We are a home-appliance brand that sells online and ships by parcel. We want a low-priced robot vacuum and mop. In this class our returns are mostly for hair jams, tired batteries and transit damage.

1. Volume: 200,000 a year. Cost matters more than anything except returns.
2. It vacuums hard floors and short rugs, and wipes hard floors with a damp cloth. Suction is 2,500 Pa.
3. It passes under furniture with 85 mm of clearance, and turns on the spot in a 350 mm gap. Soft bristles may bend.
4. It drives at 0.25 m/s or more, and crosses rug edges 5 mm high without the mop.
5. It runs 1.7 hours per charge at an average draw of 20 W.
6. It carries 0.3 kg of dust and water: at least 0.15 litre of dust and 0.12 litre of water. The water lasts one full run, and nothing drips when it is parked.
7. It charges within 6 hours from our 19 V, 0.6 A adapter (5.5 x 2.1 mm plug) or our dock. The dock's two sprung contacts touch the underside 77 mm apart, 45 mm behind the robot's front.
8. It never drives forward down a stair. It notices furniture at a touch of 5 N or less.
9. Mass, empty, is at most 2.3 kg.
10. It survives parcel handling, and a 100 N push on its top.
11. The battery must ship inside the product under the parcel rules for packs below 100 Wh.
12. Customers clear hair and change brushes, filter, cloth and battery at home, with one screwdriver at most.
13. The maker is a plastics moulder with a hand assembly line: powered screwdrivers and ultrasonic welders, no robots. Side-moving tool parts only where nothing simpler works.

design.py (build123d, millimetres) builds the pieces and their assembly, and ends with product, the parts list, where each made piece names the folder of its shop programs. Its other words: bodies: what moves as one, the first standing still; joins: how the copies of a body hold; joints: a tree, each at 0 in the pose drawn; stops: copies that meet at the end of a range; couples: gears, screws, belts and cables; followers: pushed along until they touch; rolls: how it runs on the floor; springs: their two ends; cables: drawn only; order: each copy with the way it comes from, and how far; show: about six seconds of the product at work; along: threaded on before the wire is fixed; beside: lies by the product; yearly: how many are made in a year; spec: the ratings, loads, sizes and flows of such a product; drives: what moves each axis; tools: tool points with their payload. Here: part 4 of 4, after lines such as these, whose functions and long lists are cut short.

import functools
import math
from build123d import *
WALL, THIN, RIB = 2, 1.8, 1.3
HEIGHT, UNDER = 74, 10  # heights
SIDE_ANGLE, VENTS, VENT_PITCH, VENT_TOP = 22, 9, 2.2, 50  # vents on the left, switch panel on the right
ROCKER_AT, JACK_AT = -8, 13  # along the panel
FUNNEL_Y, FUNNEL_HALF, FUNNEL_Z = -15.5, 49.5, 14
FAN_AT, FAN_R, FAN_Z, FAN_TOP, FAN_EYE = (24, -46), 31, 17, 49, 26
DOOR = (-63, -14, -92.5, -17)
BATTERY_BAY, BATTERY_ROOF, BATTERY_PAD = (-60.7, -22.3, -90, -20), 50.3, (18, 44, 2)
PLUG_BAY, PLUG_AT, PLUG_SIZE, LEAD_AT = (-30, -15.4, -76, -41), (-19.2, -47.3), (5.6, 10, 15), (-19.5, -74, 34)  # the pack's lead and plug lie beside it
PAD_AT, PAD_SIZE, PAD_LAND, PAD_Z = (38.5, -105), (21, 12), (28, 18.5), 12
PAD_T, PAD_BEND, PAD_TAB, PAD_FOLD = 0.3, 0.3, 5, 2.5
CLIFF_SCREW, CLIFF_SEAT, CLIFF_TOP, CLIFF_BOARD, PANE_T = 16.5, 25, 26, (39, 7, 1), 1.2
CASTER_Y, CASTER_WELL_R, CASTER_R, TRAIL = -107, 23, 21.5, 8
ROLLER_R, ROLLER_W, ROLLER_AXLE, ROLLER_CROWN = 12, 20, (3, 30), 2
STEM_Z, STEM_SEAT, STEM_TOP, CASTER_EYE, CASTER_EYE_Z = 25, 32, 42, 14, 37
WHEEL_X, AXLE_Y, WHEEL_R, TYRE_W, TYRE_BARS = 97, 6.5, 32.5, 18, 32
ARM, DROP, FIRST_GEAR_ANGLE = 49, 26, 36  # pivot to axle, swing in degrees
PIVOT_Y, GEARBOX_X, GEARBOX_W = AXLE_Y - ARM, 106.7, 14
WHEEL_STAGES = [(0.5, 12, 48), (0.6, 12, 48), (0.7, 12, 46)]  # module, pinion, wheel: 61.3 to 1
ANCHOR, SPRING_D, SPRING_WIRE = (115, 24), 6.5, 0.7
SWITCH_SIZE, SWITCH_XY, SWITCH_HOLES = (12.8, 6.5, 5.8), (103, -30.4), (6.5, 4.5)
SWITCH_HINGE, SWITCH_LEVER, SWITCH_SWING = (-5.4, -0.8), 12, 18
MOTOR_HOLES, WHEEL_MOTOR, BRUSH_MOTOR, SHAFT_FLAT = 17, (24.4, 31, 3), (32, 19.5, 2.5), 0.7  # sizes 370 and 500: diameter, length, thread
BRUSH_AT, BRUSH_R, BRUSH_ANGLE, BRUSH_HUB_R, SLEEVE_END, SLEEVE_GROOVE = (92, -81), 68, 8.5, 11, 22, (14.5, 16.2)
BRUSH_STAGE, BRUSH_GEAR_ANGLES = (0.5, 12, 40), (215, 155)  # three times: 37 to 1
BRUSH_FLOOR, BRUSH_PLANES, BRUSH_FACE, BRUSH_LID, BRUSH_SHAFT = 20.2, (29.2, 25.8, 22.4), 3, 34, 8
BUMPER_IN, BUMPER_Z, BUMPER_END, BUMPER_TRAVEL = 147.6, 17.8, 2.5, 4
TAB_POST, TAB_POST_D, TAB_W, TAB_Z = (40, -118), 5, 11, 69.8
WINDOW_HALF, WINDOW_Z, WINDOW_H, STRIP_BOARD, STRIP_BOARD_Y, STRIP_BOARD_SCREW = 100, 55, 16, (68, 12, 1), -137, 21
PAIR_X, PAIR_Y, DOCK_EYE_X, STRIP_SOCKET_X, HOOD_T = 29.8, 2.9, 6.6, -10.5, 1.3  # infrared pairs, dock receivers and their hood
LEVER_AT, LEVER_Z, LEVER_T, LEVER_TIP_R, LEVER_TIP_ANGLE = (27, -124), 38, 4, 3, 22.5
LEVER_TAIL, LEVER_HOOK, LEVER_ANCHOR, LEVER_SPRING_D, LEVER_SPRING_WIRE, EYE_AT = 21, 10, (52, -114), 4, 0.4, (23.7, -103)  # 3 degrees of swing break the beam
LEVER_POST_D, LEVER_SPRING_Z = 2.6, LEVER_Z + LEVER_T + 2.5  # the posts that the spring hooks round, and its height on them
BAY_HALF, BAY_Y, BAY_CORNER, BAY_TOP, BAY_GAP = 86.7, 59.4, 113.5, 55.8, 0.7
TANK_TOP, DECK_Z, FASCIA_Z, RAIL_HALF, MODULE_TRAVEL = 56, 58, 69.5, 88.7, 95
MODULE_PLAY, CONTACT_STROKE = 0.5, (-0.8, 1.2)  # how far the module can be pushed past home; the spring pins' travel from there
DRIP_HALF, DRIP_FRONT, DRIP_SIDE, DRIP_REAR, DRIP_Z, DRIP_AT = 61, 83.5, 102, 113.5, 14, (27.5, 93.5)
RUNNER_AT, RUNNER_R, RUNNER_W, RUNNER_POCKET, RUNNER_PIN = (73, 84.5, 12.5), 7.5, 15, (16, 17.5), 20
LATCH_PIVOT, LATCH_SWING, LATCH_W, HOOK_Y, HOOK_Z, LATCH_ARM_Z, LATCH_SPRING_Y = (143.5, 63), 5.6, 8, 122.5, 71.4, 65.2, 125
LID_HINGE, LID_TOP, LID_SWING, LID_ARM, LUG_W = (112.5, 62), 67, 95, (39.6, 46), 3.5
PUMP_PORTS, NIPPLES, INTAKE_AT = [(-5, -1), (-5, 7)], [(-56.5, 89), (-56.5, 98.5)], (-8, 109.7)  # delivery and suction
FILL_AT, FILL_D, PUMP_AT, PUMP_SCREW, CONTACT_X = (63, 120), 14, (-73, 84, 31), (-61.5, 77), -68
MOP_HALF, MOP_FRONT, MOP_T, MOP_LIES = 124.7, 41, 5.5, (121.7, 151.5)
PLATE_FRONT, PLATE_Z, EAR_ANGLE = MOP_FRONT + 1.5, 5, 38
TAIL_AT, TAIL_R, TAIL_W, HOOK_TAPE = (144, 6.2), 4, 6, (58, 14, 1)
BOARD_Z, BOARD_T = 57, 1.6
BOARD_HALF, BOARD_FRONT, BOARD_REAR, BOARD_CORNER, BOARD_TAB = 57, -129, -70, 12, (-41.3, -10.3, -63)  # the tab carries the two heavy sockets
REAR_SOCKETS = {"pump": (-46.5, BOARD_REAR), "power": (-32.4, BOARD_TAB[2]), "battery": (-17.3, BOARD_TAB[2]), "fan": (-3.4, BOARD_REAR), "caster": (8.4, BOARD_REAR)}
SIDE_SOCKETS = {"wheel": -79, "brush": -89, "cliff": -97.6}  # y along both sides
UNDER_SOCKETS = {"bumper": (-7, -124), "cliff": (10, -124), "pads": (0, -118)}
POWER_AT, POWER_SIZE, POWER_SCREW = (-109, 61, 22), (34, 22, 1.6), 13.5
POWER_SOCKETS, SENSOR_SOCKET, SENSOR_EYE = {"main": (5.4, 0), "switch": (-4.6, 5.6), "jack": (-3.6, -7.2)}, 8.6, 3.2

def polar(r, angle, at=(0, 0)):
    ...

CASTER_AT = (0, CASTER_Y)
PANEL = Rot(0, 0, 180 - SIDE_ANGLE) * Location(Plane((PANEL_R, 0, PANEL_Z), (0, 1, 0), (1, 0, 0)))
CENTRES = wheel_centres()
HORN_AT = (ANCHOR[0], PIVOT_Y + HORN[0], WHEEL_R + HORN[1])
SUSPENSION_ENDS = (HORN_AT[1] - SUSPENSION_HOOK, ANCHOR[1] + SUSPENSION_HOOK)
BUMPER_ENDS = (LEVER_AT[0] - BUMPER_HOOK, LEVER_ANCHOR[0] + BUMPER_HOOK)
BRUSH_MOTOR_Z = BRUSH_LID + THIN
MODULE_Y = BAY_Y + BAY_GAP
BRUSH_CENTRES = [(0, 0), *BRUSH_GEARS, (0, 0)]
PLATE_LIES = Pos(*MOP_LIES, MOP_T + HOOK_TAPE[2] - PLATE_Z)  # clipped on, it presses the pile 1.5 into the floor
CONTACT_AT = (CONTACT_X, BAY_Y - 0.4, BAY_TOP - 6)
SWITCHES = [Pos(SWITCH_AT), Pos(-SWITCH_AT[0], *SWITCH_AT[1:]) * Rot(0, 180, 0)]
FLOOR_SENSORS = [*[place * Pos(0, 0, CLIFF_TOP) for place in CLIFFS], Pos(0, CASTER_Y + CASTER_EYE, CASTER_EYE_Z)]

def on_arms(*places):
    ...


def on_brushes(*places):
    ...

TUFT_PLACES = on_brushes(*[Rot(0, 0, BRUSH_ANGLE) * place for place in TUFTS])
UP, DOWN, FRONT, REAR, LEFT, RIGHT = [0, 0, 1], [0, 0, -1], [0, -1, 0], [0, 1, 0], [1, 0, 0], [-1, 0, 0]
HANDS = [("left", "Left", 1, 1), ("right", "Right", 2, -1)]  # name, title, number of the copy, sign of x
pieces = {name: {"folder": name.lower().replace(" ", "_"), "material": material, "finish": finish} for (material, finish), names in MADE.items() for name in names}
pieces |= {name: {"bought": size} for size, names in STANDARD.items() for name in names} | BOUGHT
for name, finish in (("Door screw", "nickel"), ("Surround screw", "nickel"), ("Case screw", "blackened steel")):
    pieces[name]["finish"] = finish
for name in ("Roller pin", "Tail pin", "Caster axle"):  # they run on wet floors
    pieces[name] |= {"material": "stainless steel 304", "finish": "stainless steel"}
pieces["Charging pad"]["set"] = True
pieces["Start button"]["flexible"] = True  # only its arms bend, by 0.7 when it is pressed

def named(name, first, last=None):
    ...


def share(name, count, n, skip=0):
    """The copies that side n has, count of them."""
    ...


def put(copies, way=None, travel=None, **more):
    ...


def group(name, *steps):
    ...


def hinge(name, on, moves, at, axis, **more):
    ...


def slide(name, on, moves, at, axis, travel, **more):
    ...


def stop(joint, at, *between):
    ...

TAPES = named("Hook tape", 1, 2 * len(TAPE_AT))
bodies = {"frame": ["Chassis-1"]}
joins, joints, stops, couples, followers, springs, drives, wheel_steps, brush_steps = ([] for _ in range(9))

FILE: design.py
for hand, Hand, n, s in HANDS:
    outward, inward = [s, 0, 0], [-s, 0, 0]
    case, half, carrier = (f"{Hand} {part}-1" for part in ("gearbox case", "gearbox half", "wheel carrier"))
    motor, rotor, pinion, first, second, last, axle, hub, tyre, clip, switch, blade = (f"{part}-{n}" for part in (
        "Wheel motor", "Wheel motor rotor", "Motor pinion", "First gear", "Second gear", "Axle gear", "Wheel axle", "Wheel hub", "Tyre", "Wheel clip", "Wheel drop switch", "Switch lever"))
    bushes, pins, arm, wheel = share("Axle bush", 2, n), share("Gear pin", 2, n), f"{hand} arm", f"{hand} wheel"
    shafts = [f"{wheel} rotor", f"{wheel} first gear", f"{wheel} second gear", wheel]
    bodies[arm] = [case, half, motor, *bushes, *pins, *share("Gearbox screw", 4, n), *share("Wheel motor screw", 2, n)]
    bodies |= dict(zip(shafts, ([rotor, pinion], [first], [second], [axle, last, hub, tyre, clip])))
    bodies[f"{hand} switch lever"] = [blade]
    joins += [[a, b, "press"] for a, b in ((bushes[0], case), (bushes[1], half), (pins[0], case), (pins[1], case), (pinion, rotor), (last, axle), (hub, axle))] + [[tyre, hub, "overmould"]]
    joints += [hinge(f"{hand} suspension", "frame", arm, (s * GEARBOX_X, PIVOT_Y, WHEEL_R), LEFT, range=[-DROP, 0], lifted=True),
               *[hinge(shaft, arm, shaft, (s * GEARBOX_X, PIVOT_Y + u, WHEEL_R + v), LEFT) for shaft, (u, v) in zip(shafts, CENTRES)],
               hinge(f"{hand} drop switch", "frame", f"{hand} switch lever", (SWITCHES[n - 1] * Pos(*SWITCH_HINGE)).position, [0, 0, s], range=[0, SWITCH_SWING])]
    stops += [stop(f"{hand} suspension", 0, case, carrier), stop(f"{hand} suspension", -DROP, half, "Chassis-1")]
    gears = [pinion, first, second, last]
    couples += [{"follows": shafts[k], "drive": shafts[k + 1], "ratio": -big / small, "between": gears[k:k + 2]} for k, (_, small, big) in reversed(list(enumerate(WHEEL_STAGES)))]
    followers.append({"joint": f"{hand} drop switch", "between": [blade, case], "toward": -1})
    springs.append({"copy": f"Suspension spring-{n}", "from": [arm, [s * ANCHOR[0], SUSPENSION_ENDS[0], HORN_AT[2]]], "to": ["frame", [s * ANCHOR[0], SUSPENSION_ENDS[1], HORN_AT[2]]]})
    drives.append({"joint": wheel, "by": [motor, rotor], "rated": 0.12, "peak": 0.25, "speed": 528, "brake": False})
    wheel_steps += [
        group(f"{hand} outer half", put(half), put(bushes[1], inward, 8)),
        group(f"{hand} tyred wheel", put(hub), put(tyre, inward, 20)),  # the tyre is moulded on
        group(f"{hand} wheel module", put(case), put(bushes[0], inward, 8), put(pins, outward, 16), put([motor, rotor], inward, 35), put(share("Wheel motor screw", 2, n), outward, 16),
              put(pinion, outward, 12), put(first, outward, 14), put(axle, outward, 30), put(last, outward, 16), put(second, outward, 14), put(f"@{hand} outer half", outward, 10),
              put(share("Gearbox screw", 4, n), outward, 10), put(f"@{hand} tyred wheel", inward, 18), put(clip, [0, 0, -s], 6)),
        put(f"@{hand} wheel module", UP, 70),
        group(f"{hand} hood", put(carrier), put([switch, blade], UP, 6), put(f"Switch screw-{n}", UP, 12)),
        put(f"@{hand} hood", UP, 40), put(share("Carrier screw", 3, n), UP, 12), put(f"Suspension spring-{n}", UP, 10)]

    case, mount = f"{Hand} brush case-1", f"{Hand} brush motor mount-1"
    motor, rotor, shaft, hub = (f"{part}-{n}" for part in ("Brush motor", "Brush motor rotor", "Brush shaft gear", "Brush hub"))
    pinion, pins, tufts, brush = f"Motor pinion-{n + 2}", share("Brush gear pin", 2, n), share("Bristle tuft", 3, n), f"{hand} brush"
    gears, shafts = [pinion, *share("Brush gear", 2, n), shaft], [f"{brush} rotor", f"{brush} first gear", f"{brush} second gear", brush]
    bodies |= dict(zip(shafts, ([rotor, pinion], [gears[1]], [gears[2]], [shaft, hub, f"Felt washer-{n}", *tufts])))
    joins += [[pinion, rotor, "press"], [hub, shaft, "snap"], *[[pin, case, "press"] for pin in pins], *[[hub, tuft, "overmould"] for tuft in tufts]]
    joints += [hinge(name, "frame", name, (s * (BRUSH_AT[0] + x), BRUSH_AT[1] + y, BRUSH_PLANES[2]), [0, 0, -s]) for name, (x, y) in zip(shafts, BRUSH_CENTRES)]
    couples += [{"follows": shafts[k], "drive": shafts[k + 1], "ratio": -BRUSH_STAGE[2] / BRUSH_STAGE[1], "between": gears[k:k + 2]} for k in (2, 1, 0)]
    drives.append({"joint": brush, "by": [motor, rotor], "rated": 0.035, "peak": 0.08, "speed": 900, "brake": False})
    brush_steps += [
        group(f"{hand} brush motor", put(mount), put([motor, rotor], UP, 20), put(share("Brush motor screw", 2, n), DOWN, 8), put(pinion, DOWN, 8)),
        group(f"{hand} brush drive", put(case), put(pins, UP, 16), put(shaft, UP, 26), put(gears[2], UP, 14), put(gears[1], UP, 12), put(f"@{hand} brush motor", UP, 10)),
        put(f"@{hand} brush drive", UP, 50), put(share("Brush drive screw", 3, n), UP, 12),
        group(f"{hand} side brush", put(hub), *[put(tuft, list(place.x_axis.direction), 14) for tuft, place in zip(tufts, TUFT_PLACES[3 * n - 3:])])]  # the hub is moulded round them

    lever = f"{Hand} bumper arm-1"
    bodies |= {f"{hand} bumper arm": [lever], f"{hand} module roller": [f"Module roller-{n}"]}
    joints.append(hinge(f"{hand} bumper arm", "frame", f"{hand} bumper arm", (s * LEVER_AT[0], LEVER_AT[1], LEVER_Z), [0, 0, s], range=[0, 10]))
    followers.append({"joint": f"{hand} bumper arm", "between": [lever, "Bumper-1"], "toward": -1})
    springs.append({"copy": f"Bumper spring-{n}", "from": [f"{hand} bumper arm", [s * BUMPER_ENDS[0], LEVER_ANCHOR[1], LEVER_SPRING_Z]], "to": ["frame", [s * BUMPER_ENDS[1], LEVER_ANCHOR[1], LEVER_SPRING_Z]]})

bodies |= {
    "impeller": ["Fan impeller-1"],
    "caster": ["Caster body-1", "Caster stem-1", "Caster clip-1", "Caster axle-1"],
    "caster roller": ["Caster roller-1", "Roller core-1"],
    "contact pins": ["Contact pins-1"],
    "bumper": ["Bumper-1", "Bumper strip-1", "Bumper window-1", "Bumper sensor board-1", "Sensor hood-1", *named("Strip screw", 1, 6), *named("Sensor screw", 9, 10)],
    "module": ["Tank-1", "Tank top-1", "Drip plate-1", "Mesh frame-1", "Filter mesh-1", "Pleated filter-1", "Filter rim-1", "Lid seal-1", "Inlet flap-1", "Tank plug-1", "Water pump-1", "Pump cover-1", "Pump contact-1",
               *named("Pump screw", 1, 3), "Suction hose-1", "Delivery hose-1", "Latch spring-1", "Pivot pin-1", *named("Roller pin", 1, 2), *named("Lid pin", 1, 2)],
    "latch": ["Latch rocker-1", "Latch slide-1"],
    "lid": ["Bin lid-1"],
    "mop carrier": ["Mop carrier-1", "Tail pin-1", *TAPES],
    "tail roller": ["Tail roller-1"],
}
joins += [
    *[[a, b, "press"] for a, b in (("Caster stem-1", "Caster body-1"), ("Inlet flap-1", "Tank-1"), ("Tank plug-1", "Tank top-1"), ("Lid pin-1", "Tank top-1"), ("Lid pin-2", "Tank top-1"), ("Pivot pin-1", "Tank top-1"),
                                   *[(hose, end) for hose in ("Suction hose-1", "Delivery hose-1") for end in ("Water pump-1", "Tank-1")])],  # flap and plug are barbed, and the hoses stretched on
    *[[a, b, "weld"] for a, b in (("Tank top-1", "Tank-1"), ("Drip plate-1", "Tank-1"), ("Fan duct cover-1", "Fan duct-1"), ("Bumper window-1", "Bumper-1"))],
    *[[a, b, "glue"] for a, b in (("Inlet seal-1", "Inlet duct-1"), ("Outlet seal-1", "Fan duct-1"), ("Fan seal-1", "Fan duct-1"), ("Exhaust filter-1", "Fan-1"),
                                  ("Start button-1", "Top shell-1"), ("Battery pad-1", "Battery door-1"), ("Lid seal-1", "Tank top-1"),
                                  ("Filter mesh-1", "Mesh frame-1"), ("Latch slide-1", "Latch rocker-1"), ("Spring contact-1", "Chassis-1"), ("Pump contact-1", "Tank-1"))],
    *[[pane, f"Cliff sensor holder-{n}", "glue"] for n in (1, 2, 3) for pane in share("Cliff window", 2, n)],
    *[[tape, "Mop carrier-1", "glue"] for tape in TAPES],
    *[[plate, "Chassis-1", "stake"] for plate in named("Charging pad", 1, 2)],
    *[[fork, "Main board-1", "solder"] for fork in named("Bumper light barrier", 1, 2)],
    *[[a, b, "snap"] for a, b in (("Top cover-1", "Top shell-1"), ("Main switch-1", "Switch panel-1"), ("Battery connector-1", "Chassis-1"), ("Caster axle-1", "Caster body-1"),
                                  ("Roller pin-1", "Tank-1"), ("Roller pin-2", "Tank-1"), ("Tail pin-1", "Mop carrier-1"))],
    ["Caster roller-1", "Roller core-1", "overmould"], ["Binding tape-1", "Mop pad-1", "sew"],
]
joints += [
    hinge("fan", "frame", "impeller", (*FAN_AT, FAN_Z + 8), UP),
    hinge("caster swivel", "frame", "caster", (*CASTER_AT, STEM_SEAT + 5), UP),
    hinge("caster roller", "caster", "caster roller", (0, CASTER_Y + TRAIL, ROLLER_R), LEFT),
    slide("bumper", "frame", "bumper", (0, TAB_POST[1], TAB_Z), REAR, BUMPER_TRAVEL),  # a knock on a flank turns it about the far post: 0.9 degrees trip the near arm, and 1.6 are free
    slide("module", "frame", "module", (0, 85, TANK_TOP), REAR, MODULE_TRAVEL, range=[-MODULE_PLAY, MODULE_TRAVEL], comes_out=True, after={"latch": LATCH_SWING}),
    slide("contact pins", "frame", "contact pins", Vector(CONTACT_AT) + (0, -1, 3), REAR, 0, range=list(CONTACT_STROKE)),
    hinge("latch", "module", "latch", (0, *LATCH_PIVOT), LEFT, range=[0, LATCH_SWING]),
    hinge("lid", "module", "lid", (0, *LID_HINGE), RIGHT, range=[0, LID_SWING], after={"latch": LATCH_SWING, "module": MODULE_TRAVEL}),
    *[hinge(f"{hand} module roller", "module", f"{hand} module roller", (s * RUNNER_AT[0], *RUNNER_AT[1:]), LEFT) for hand, _, _, s in HANDS],
    slide("mop carrier", "frame", "mop carrier", (*MOP_LIES, PLATE_Z), UP, 130, loose=True),
    hinge("tail roller", "mop carrier", "tail roller", (PLATE_LIES * Pos(0, *TAIL_AT)).position, LEFT),
]
# At home the seals and the spring pins press the module back against the latch's hook.
followers.append({"joint": "contact pins", "between": ["Contact pins-1", "Pump contact-1"], "toward": 1})
stops += [stop("bumper", 0, "Bumper-1", "Top shell-1"), stop("bumper", BUMPER_TRAVEL, "Bumper-1", "Top shell-1"), stop("module", -MODULE_PLAY, "Tank top-1", "Top shell-1"),
          *[stop("contact pins", at, "Contact pins-1", "Spring contact-1") for at in CONTACT_STROKE],
          stop("latch", 0, "Latch rocker-1", "Tank top-1"), stop("latch", LATCH_SWING, "Latch slide-1", "Tank-1"),
          stop("lid", 0, "Bin lid-1", "Tank top-1"), stop("lid", LID_SWING, "Bin lid-1", "Tank top-1")]
springs.append({"copy": "Latch spring-1", "from": ["module", [0, LATCH_SPRING_Y, DECK_Z]], "to": ["latch", [0, LATCH_SPRING_Y, LATCH_ARM_Z]]})
drives.append({"joint": "fan", "by": ["Fan-1", "Fan impeller-1"], "rated": 0.01, "peak": 0.015, "speed": 132000, "brake": False})
PANEL_OUT = [*polar(1, 180 - SIDE_ANGLE), 0]
order = [
    put("Chassis-1"), put(named("Charging pad", 1, 2), DOWN, 10), put("Battery connector-1", UP, 16),
    group("caster roller", put("Roller core-1"), put("Caster roller-1", LEFT, 22), put("Caster axle-1", LEFT, 30)),  # the tread is moulded on
    group("caster", put("Caster body-1"), put("Caster stem-1", DOWN, 40), put("@caster roller", DOWN, 26)),
    put("@caster", DOWN, 40), put("Caster clip-1", FRONT, 8),
    *[step for n in (1, 2, 3) for step in (group(f"cliff holder {n}", put(f"Cliff sensor holder-{n}"), put(share("Cliff window", 2, n), DOWN, 4)), put(f"@cliff holder {n}", UP, 12))],
    put(named("Floor sensor board", 1, 4), UP, 10), put(named("Sensor screw", 1, 8), UP, 10),
    group("surround", put("Inlet surround-1"), put("Scraper lip-1", UP, 12)), put("@surround", DOWN, 10), put(named("Surround screw", 1, 5), DOWN, 10),
    group("inlet duct", put("Inlet duct-1"), put("Inlet seal-1", REAR, 5)), put("@inlet duct", UP, 40), put(named("Duct screw", 1, 4), UP, 10),
    *brush_steps,
    put(named("Fan mount", 1, 2), UP, 5), group("fan", put(["Fan-1", "Fan impeller-1"]), put("Exhaust filter-1", REAR, 10), put(named("Fan mount", 3, 4), UP, 5)),
    put("@fan", UP, 45), put(named("Fan screw", 1, 2), UP, 15),
    group("fan duct", put("Fan duct-1"), put("Fan duct cover-1", UP, 5), put("Outlet seal-1", REAR, 5), put("Fan seal-1", DOWN, 5)), put("@fan duct", UP, 15), put(named("Duct screw", 5, 6), UP, 20),
    *wheel_steps,
    put(["Left bumper arm-1", "Right bumper arm-1"], UP, 22), put(named("Bumper spring", 1, 2), UP, 16),
    group("main board", put("Main board-1"), put(named("Bumper light barrier", 1, 2), DOWN, 5)), put("@main board", UP, 15), put("Power board-1", UP, 40), put(named("Board screw", 1, 6), UP, 10),
    put(["Spring contact-1", "Contact pins-1"], UP, 10),
    group("switch panel", put("Switch panel-1"), put(["Main switch-1", "Charging jack-1"], PANEL_OUT, 20), put("Jack nut-1", [-v for v in PANEL_OUT], 14)), put("@switch panel", UP, 30),
    group("mesh", put("Mesh frame-1"), put("Filter mesh-1", UP, 3)),
    *[group(f"{hand} roller", put(f"Module roller-{n}"), put(f"Roller pin-{n}", LEFT, 20)) for hand, _, n, _ in HANDS],
    group("rear module", put("Tank-1"), put("Drip plate-1", DOWN, 8), put("@left roller", DOWN, 15), put("@right roller", DOWN, 15),
          put("Inlet flap-1", path=[[0, 6, 0], [0, 0, 36]]), put("Pump contact-1", UP, 10), put("Tank top-1", UP, 18),
          put("Water pump-1", UP, 38), put("Pump screw-1", UP, 30), put(["Suction hose-1", "Delivery hose-1"], UP, 42), put("Pump cover-1", UP, 5), put(named("Pump screw", 2, 3), UP, 10),
          put("Latch spring-1", UP, 10), put("Latch rocker-1", UP, 55), put("Pivot pin-1", LEFT, 18), put("Latch slide-1", DOWN, 15), put("@mesh", UP, 22), put(["Pleated filter-1", "Filter rim-1"], UP, 14),
          put("Lid seal-1", UP, 4), put("Bin lid-1", UP, 14), put("Lid pin-1", LEFT, 15), put("Lid pin-2", RIGHT, 15), put("Tank plug-1", UP, 9)),
    put("@rear module", REAR, MODULE_TRAVEL),
    group("top", put("Top shell-1"), put("Start button-1", DOWN, 10)), put("@top", path=[[0, 0.36, 1.2], [0, 0, 44]]), put(named("Case screw", 1, 8), DOWN, 45),
    group("bumper", put("Bumper-1"), put("Bumper window-1", REAR, 20), put("Sensor hood-1", REAR, 10), put("Bumper sensor board-1", REAR, 10), put(named("Sensor screw", 9, 10), REAR, 10)),
    put("@bumper", path=[[0, 0, 6.3], [0, -160, 0]]), put("Bumper strip-1", DOWN, 10), put(named("Strip screw", 1, 6), DOWN, 10), put("Top cover-1", UP, 12),
    group("battery door", put("Battery door-1"), put("Battery pad-1", UP, 4)),
    put("Battery-1", DOWN, 45), put("@battery door", path=[[2.2, 0, -0.1], [0, 0, -12]], turn={"at": [DOOR[0], 0, UNDER + 1.5], "axis": REAR, "angle": 8}), put(named("Door screw", 1, 2), DOWN, 12),
    put(named("Felt washer", 1, 2), DOWN, 8), put("@left side brush", DOWN, 12), put("@right side brush", DOWN, 12),
    group("mop pad", put("Mop pad-1"), put("Binding tape-1", UP, 6)), put("@mop pad", UP, 10),  # the tape is folded on as it is sewn
    group("mop carrier", put("Mop carrier-1"), group("tail roller", put("Tail roller-1"), put("Tail pin-1", LEFT, 12)), put("@tail roller", DOWN, 8), put(TAPES, DOWN, 5)), put("@mop carrier", UP, 10),
]


def lead(d, finish, out, into, points, on=("frame", "frame")):
    """A wire through the points. It leaves along out and arrives along into; on: the bodies that hold its run and its end."""
    points = [Vector(at) for at in points]
    ways = [Vector(out), *[((b - a).normalized() + (c - b).normalized()).normalized() for a, b, c in zip(points, points[1:], points[2:])], Vector(into)]
    return {"d": d, "finish": finish, "through": [[body, list(at), list(way)] for body, at, way in zip([on[0]] * (len(points) - 1) + [on[1]], points, ways)]}


def loom(d, colours, ways, rows, *points, on=("frame", "frame")):
    """Wires side by side. ways: how they leave and arrive; rows: the way that they lie in a row at each end, or at each point where the loom twists."""
    first, last = Vector(rows[0]), Vector(rows[-1])
    if len(rows) < len(points):
        rows = [first + (last - first) * k / (len(points) - 1) for k in range(len(points))]
    across = [Vector(row).normalized() * (d + 0.05) for row in rows]
    colours = colours.split()
    return [lead(d, f"{colour} plastic", *ways, [Vector(at) + step * (k - (len(colours) - 1) / 2) for at, step in zip(points, across)], on) for k, colour in enumerate(colours)]


def rear_socket(name, high=2.1, deep=1):
    x, y = REAR_SOCKETS[name]
    return x, y - deep, BOARD_Z + BOARD_T + high


def side_socket(name, s, along=0):
    return s * BOARD_HALF, SIDE_SOCKETS[name] + along, BOARD_Z + BOARD_T + 2.1


def under_socket(name, along=0):
    return UNDER_SOCKETS[name][0] + along, UNDER_SOCKETS[name][1], BOARD_Z - 5


def power_socket(name, along=0, high=10):
    return POWER_AT[0] + POWER_SOCKETS[name][0] + along, POWER_AT[1] + POWER_SOCKETS[name][1], POWER_AT[2] + POWER_SIZE[2] + high


def pack_lead(k):
    """135 long, folded three times beside the pack, so that the pack lies on the table while it is plugged."""
    x, y, z = LEAD_AT
    r, low, high, mouth = (PLUG_AT[1] - y) / 6, 18, 44, BATTERY_ROOF + THIN + 1.2 - PLUG_SIZE[2]
    turns = [((y + r, low), (180, 270, 360)), ((y + 3 * r, high), (180, 90, 0)), ((y + 5 * r, low), (180, 270, 360))]
    across = x + k * (THICK + 0.05)
    return [(across, y, z), *[(across, *polar(r, angle, centre)) for centre, angles in turns for angle in angles], (PLUG_AT[0], PLUG_AT[1] + 3 * k, mouth)]


def bumper_lead():
    """115 long, in a loop under the main board, so that the bumper is plugged 90 clear of the body."""
    x, y, z = STRIP_SOCKET_X, STRIP_BOARD_Y + STRIP_BOARD[2] + 2.1, WINDOW_Z - STRIP_BOARD[1] / 2
    loop = [(-111, 47), (-103, 48.5), (-95, 50.5), (-87, 52), (-82, 47), (-87, 42), (-100, 41.5), (-111, 35), (-124, 34)]
    return [under_socket("bumper"), (x + 0.5, -119, 47), *[(x - 1.5, *at) for at in loop], (x, -132, 39), (x, y, z)]


def spot_on(place, *at):
    return tuple((place * Pos(*at)).position)


def sensor_socket(k):
    return spot_on(FLOOR_SENSORS[k], SENSOR_SOCKET, 0, CLIFF_BOARD[2] + 5)


# Rails
#   Battery, 14.4 V: 3.1 A with all running, 3.6 A from a flat pack, 5.1 A if all motors start at once. Pack lead, 7 A connector, 5 A slow fuse, power loom, 6 A main switch,
#   and back to the main board, through 10 A plugs (JST VH). The controller cuts a stalled motor within a second, and pulses the 12 V motors down to their voltage.
#   Charge, 19 V 0.6 A: from the dock by the pad wires, or from the jack by the power board, to a MAX1873T, which limits current and voltage by itself and starts with no controller. A diode at each inlet keeps it dead.
#   3.3 V, 0.7 A: step-down converter on the main board, fed by battery or charge rail through a diode each, for controller, radio, sensors and pump.
# Loads and inputs
#   Wheel motors, 0.85 A peak: a DRV8870 bridge each; the wheel loom also carries the encoder's supply and pulses.
#   Brush motors, 0.5 A peak: a MOSFET, diode and shunt each; two wires.
#   Fan, 2.1 A: its own driver, on the battery rail; the fan loom carries speed and pulses too.
#   Pump, 0.17 A: a MOSFET and diode; pump loom, spring contact, and two wires in the rear module.
#   Wheel drop switches: inputs that stop the drives; two wires each. The black one is spliced into the wheel loom's ground
#   Cliff and caster sensors: analogue inputs, read with their lamps on and off; a four-core lead each. Obstacle sensors and dock receivers: the bumper's eight-core loom.
#   Bumper light barriers and start key: on the main board. The main switch cuts all drives.
# Every loom runs from pin 1 to pin 1, so those of the bumper, the caster's sensor and the right wheel have half a twist.
THICK, MEDIUM, FINE, SENSOR_WIRES = 1.45, 1.3, 1.1, "orange red yellow black"  # 20, 22 and 26 AWG
TWIST = [(1, 0, 1), UP, (-1, 0, 1)]  # the rows of a loom that turns over from left to right
cables = [
    *loom(THICK, "red brown black", (REAR, DOWN), (LEFT, REAR), rear_socket("battery", 4, 7), (-18.5, -54, 62.3), (*PLUG_AT, BATTERY_ROOF + THIN + 1.2)),
    *[lead(THICK, f"{colour} plastic", DOWN, UP, pack_lead(k)) for k, colour in ((-1, "red"), (0, "brown"), (1, "black"))],
    *loom(THICK, "black brown orange red", (REAR, DOWN), (LEFT, REAR), rear_socket("power", 4, 7), (-48, -34, 58), (-64, -4, 44), (-74.5, 16, 40), (-74.5, 39, 41), (-90, 52, 46), power_socket("main")),
    *[lead(THICK, "red plastic", UP, DOWN, [spot_on(PANEL, ROCKER_AT + 3.5 * k, 2.4, -14), (-114 - 2.5 * k, 62 - k, 53), power_socket("switch", -2 * k)]) for k in (1, -1)],
    *loom(FINE, "red black", (UP, DOWN), (LEFT, LEFT), spot_on(PANEL, JACK_AT, 3.3, -10), (-120, 42, 53), (-110, 50, 48), power_socket("jack", high=6.5)),
    *loom(MEDIUM, "blue yellow black red", (REAR, polar(1, 35)), (LEFT, polar(1, -55)), rear_socket("fan", 3.2, 4), (-4.5, -64, 55), (-7.5, -66, 31), (-0.5, -62, 22), (*polar(16, 215, FAN_AT), FAN_Z + 5)),
    *loom(FINE, "purple red", (REAR, REAR), (LEFT, LEFT), rear_socket("pump"), (-58, -25, 63), (-67, 25, 55), (CONTACT_X, BAY_Y - 4.9, BAY_TOP - 3)),
    *loom(FINE, SENSOR_WIRES, (REAR, DOWN), (RIGHT, RIGHT, *TWIST[::-1], LEFT), rear_socket("caster"), (7, -64.5, 55.5), (7, -72, 50.5), (7.5, -79, 50.5), (8, -86, 50), sensor_socket(3)),
    *loom(FINE, SENSOR_WIRES, (DOWN, DOWN), (LEFT, LEFT), under_socket("cliff"), sensor_socket(0)),
    *loom(FINE, "blue green red white orange black yellow brown", (DOWN, UP), [LEFT] * 2 + TWIST + [RIGHT] * 8, *bumper_lead(), on=("frame", "bumper")),
    *loom(FINE, "purple red", (REAR, DOWN), (LEFT, LEFT), (CONTACT_X, MODULE_Y + 4.5, TANK_TOP - 3), (-70, 71, 47), spot_on(Pos(PUMP_AT), 0, -14, 7.7), on=("module", "module")),
]
for hand, _, n, s in HANDS:
    outward, inward, motor = [s, 0, 0], [-s, 0, 0], on_arms(Rot(0, 0, FIRST_GEAR_ANGLE))[n - 1]
    lugs = [spot_on(on_brushes(Rot(0, 0, BRUSH_GEAR_ANGLES[0]))[n - 1], x, 0, BRUSH_MOTOR_Z + BRUSH_MOTOR[1] + 3) for x in (11, -11)]
    pin_row, twist = [0, s, 0], [] if s > 0 else [(-2, 0, 1)]
    cables += [
        *loom(FINE, "orange brown black red white", (outward, motor.y_axis.direction * -s), (pin_row, *twist, motor.x_axis.direction), side_socket("wheel", s, -0.6 * s), (s * 68, -72, 54),
              spot_on(motor, -9.5, 4.5 * s, -WHEEL_MOTOR[1] - 4), on=("frame", f"{hand} arm")),
        *[lead(FINE, f"{colour} plastic", outward, DOWN, [side_socket("wheel", s, (3 + 1.15 * k) * s), (s * (84 + 1.3 * k), -70 - k, 64), (s * (89 + 1.5 * k), -40, 66), (s * (94 + 4 * k), -25 - 1.5 * k, 67.5),
                                                          spot_on(SWITCHES[n - 1], 5 * k - 5, SWITCH_SIZE[1] + 2.4, 0.2 * s)]) for k, colour in enumerate(("black", "green"))],
        lead(FINE, "blue plastic", outward, DOWN, [side_socket("brush", s, -0.6), (s * 77, -88.5, 63), lugs[0]]),
        lead(FINE, "green plastic", outward, DOWN, [side_socket("brush", s, 0.6), (s * 94, -79, 63), lugs[1]]),
        *loom(FINE, SENSOR_WIRES, (outward, DOWN), (pin_row, pin_row), side_socket("cliff", s), (s * 94, -97, 58), (s * 117, -73, 53), (s * 131.5, -48, 48), sensor_socket(n)),
        lead(FINE, "black plastic" if s > 0 else "red plastic", DOWN, DOWN,
             [under_socket("pads", 0.75 * s), (s * 6, -117, 41.5), (s * 18, -115, 39), (s * 25, -113.5, 34.5), (s * 42, -111, 29), (s * (PAD_AT[0] + PAD_SIZE[0] / 2 + 1.5), PAD_AT[1], PAD_Z + WALL + 1 + PAD_T)])]


def cleaning(roll, seconds, turns, **more):
    return {"move": {"roll": roll, "left brush": 360 * turns, "right brush": 360 * turns, "fan": 3600 * turns, **more}, "seconds": seconds, "steady": True}


product = {
    "name": "Robot vacuum and mop",
    "yearly": 200000,
    "pieces": pieces, "bodies": bodies, "joins": joins, "joints": joints, "stops": stops, "couples": couples, "followers": followers, "springs": springs,
    "drives": drives, "cables": cables, "order": order,
    "rolls": {"along": FRONT, "wheels": [["left wheel", "Tyre-1"], ["right wheel", "Tyre-2"], ["caster roller", "Caster roller-1"]]},
    "tools": [{"on": "Tank-1", "at": [0, 95, 35], "payload_kg": 0.3}],  # water and dust
    "beside": ["Mop pad-1", "Binding tape-1", "Mop carrier-1", "Tail roller-1", "Tail pin-1", *TAPES],
    "show": [cleaning(300, 2, 4), cleaning(304, 0.3, 5, bumper=BUMPER_TRAVEL), cleaning(280, 0.5, 6, **{"bumper": 0, "caster swivel": 180}), cleaning(60, 1.4, 9),
             {"move": {"latch": LATCH_SWING}, "seconds": 0.3}, {"move": {"module": 40}, "seconds": 0.8}],
    "spec": {"grams": 2000, "volts": 14.4, "watts": 20, "run_hours": 1.7,  # the mass is an estimate
             "flows": [{"of": "air", "bar": 0.025, "in": [0, 4, FUNNEL_Z + 2], "out": [FAN_AT[0], FAN_AT[1], FAN_TOP + 1], "bore": 4},
                       {"of": "water", "bar": 0.2, "in": [*INTAKE_AT, DRIP_Z + 1], "out": [*NIPPLES[1], DRIP_Z + 8], "bore": 0.8},
                       {"of": "water", "bar": 0.2, "in": [*NIPPLES[0], DRIP_Z + 8], "out": [*DRIP_AT, DRIP_Z - 2], "bore": 0.8}]},
}
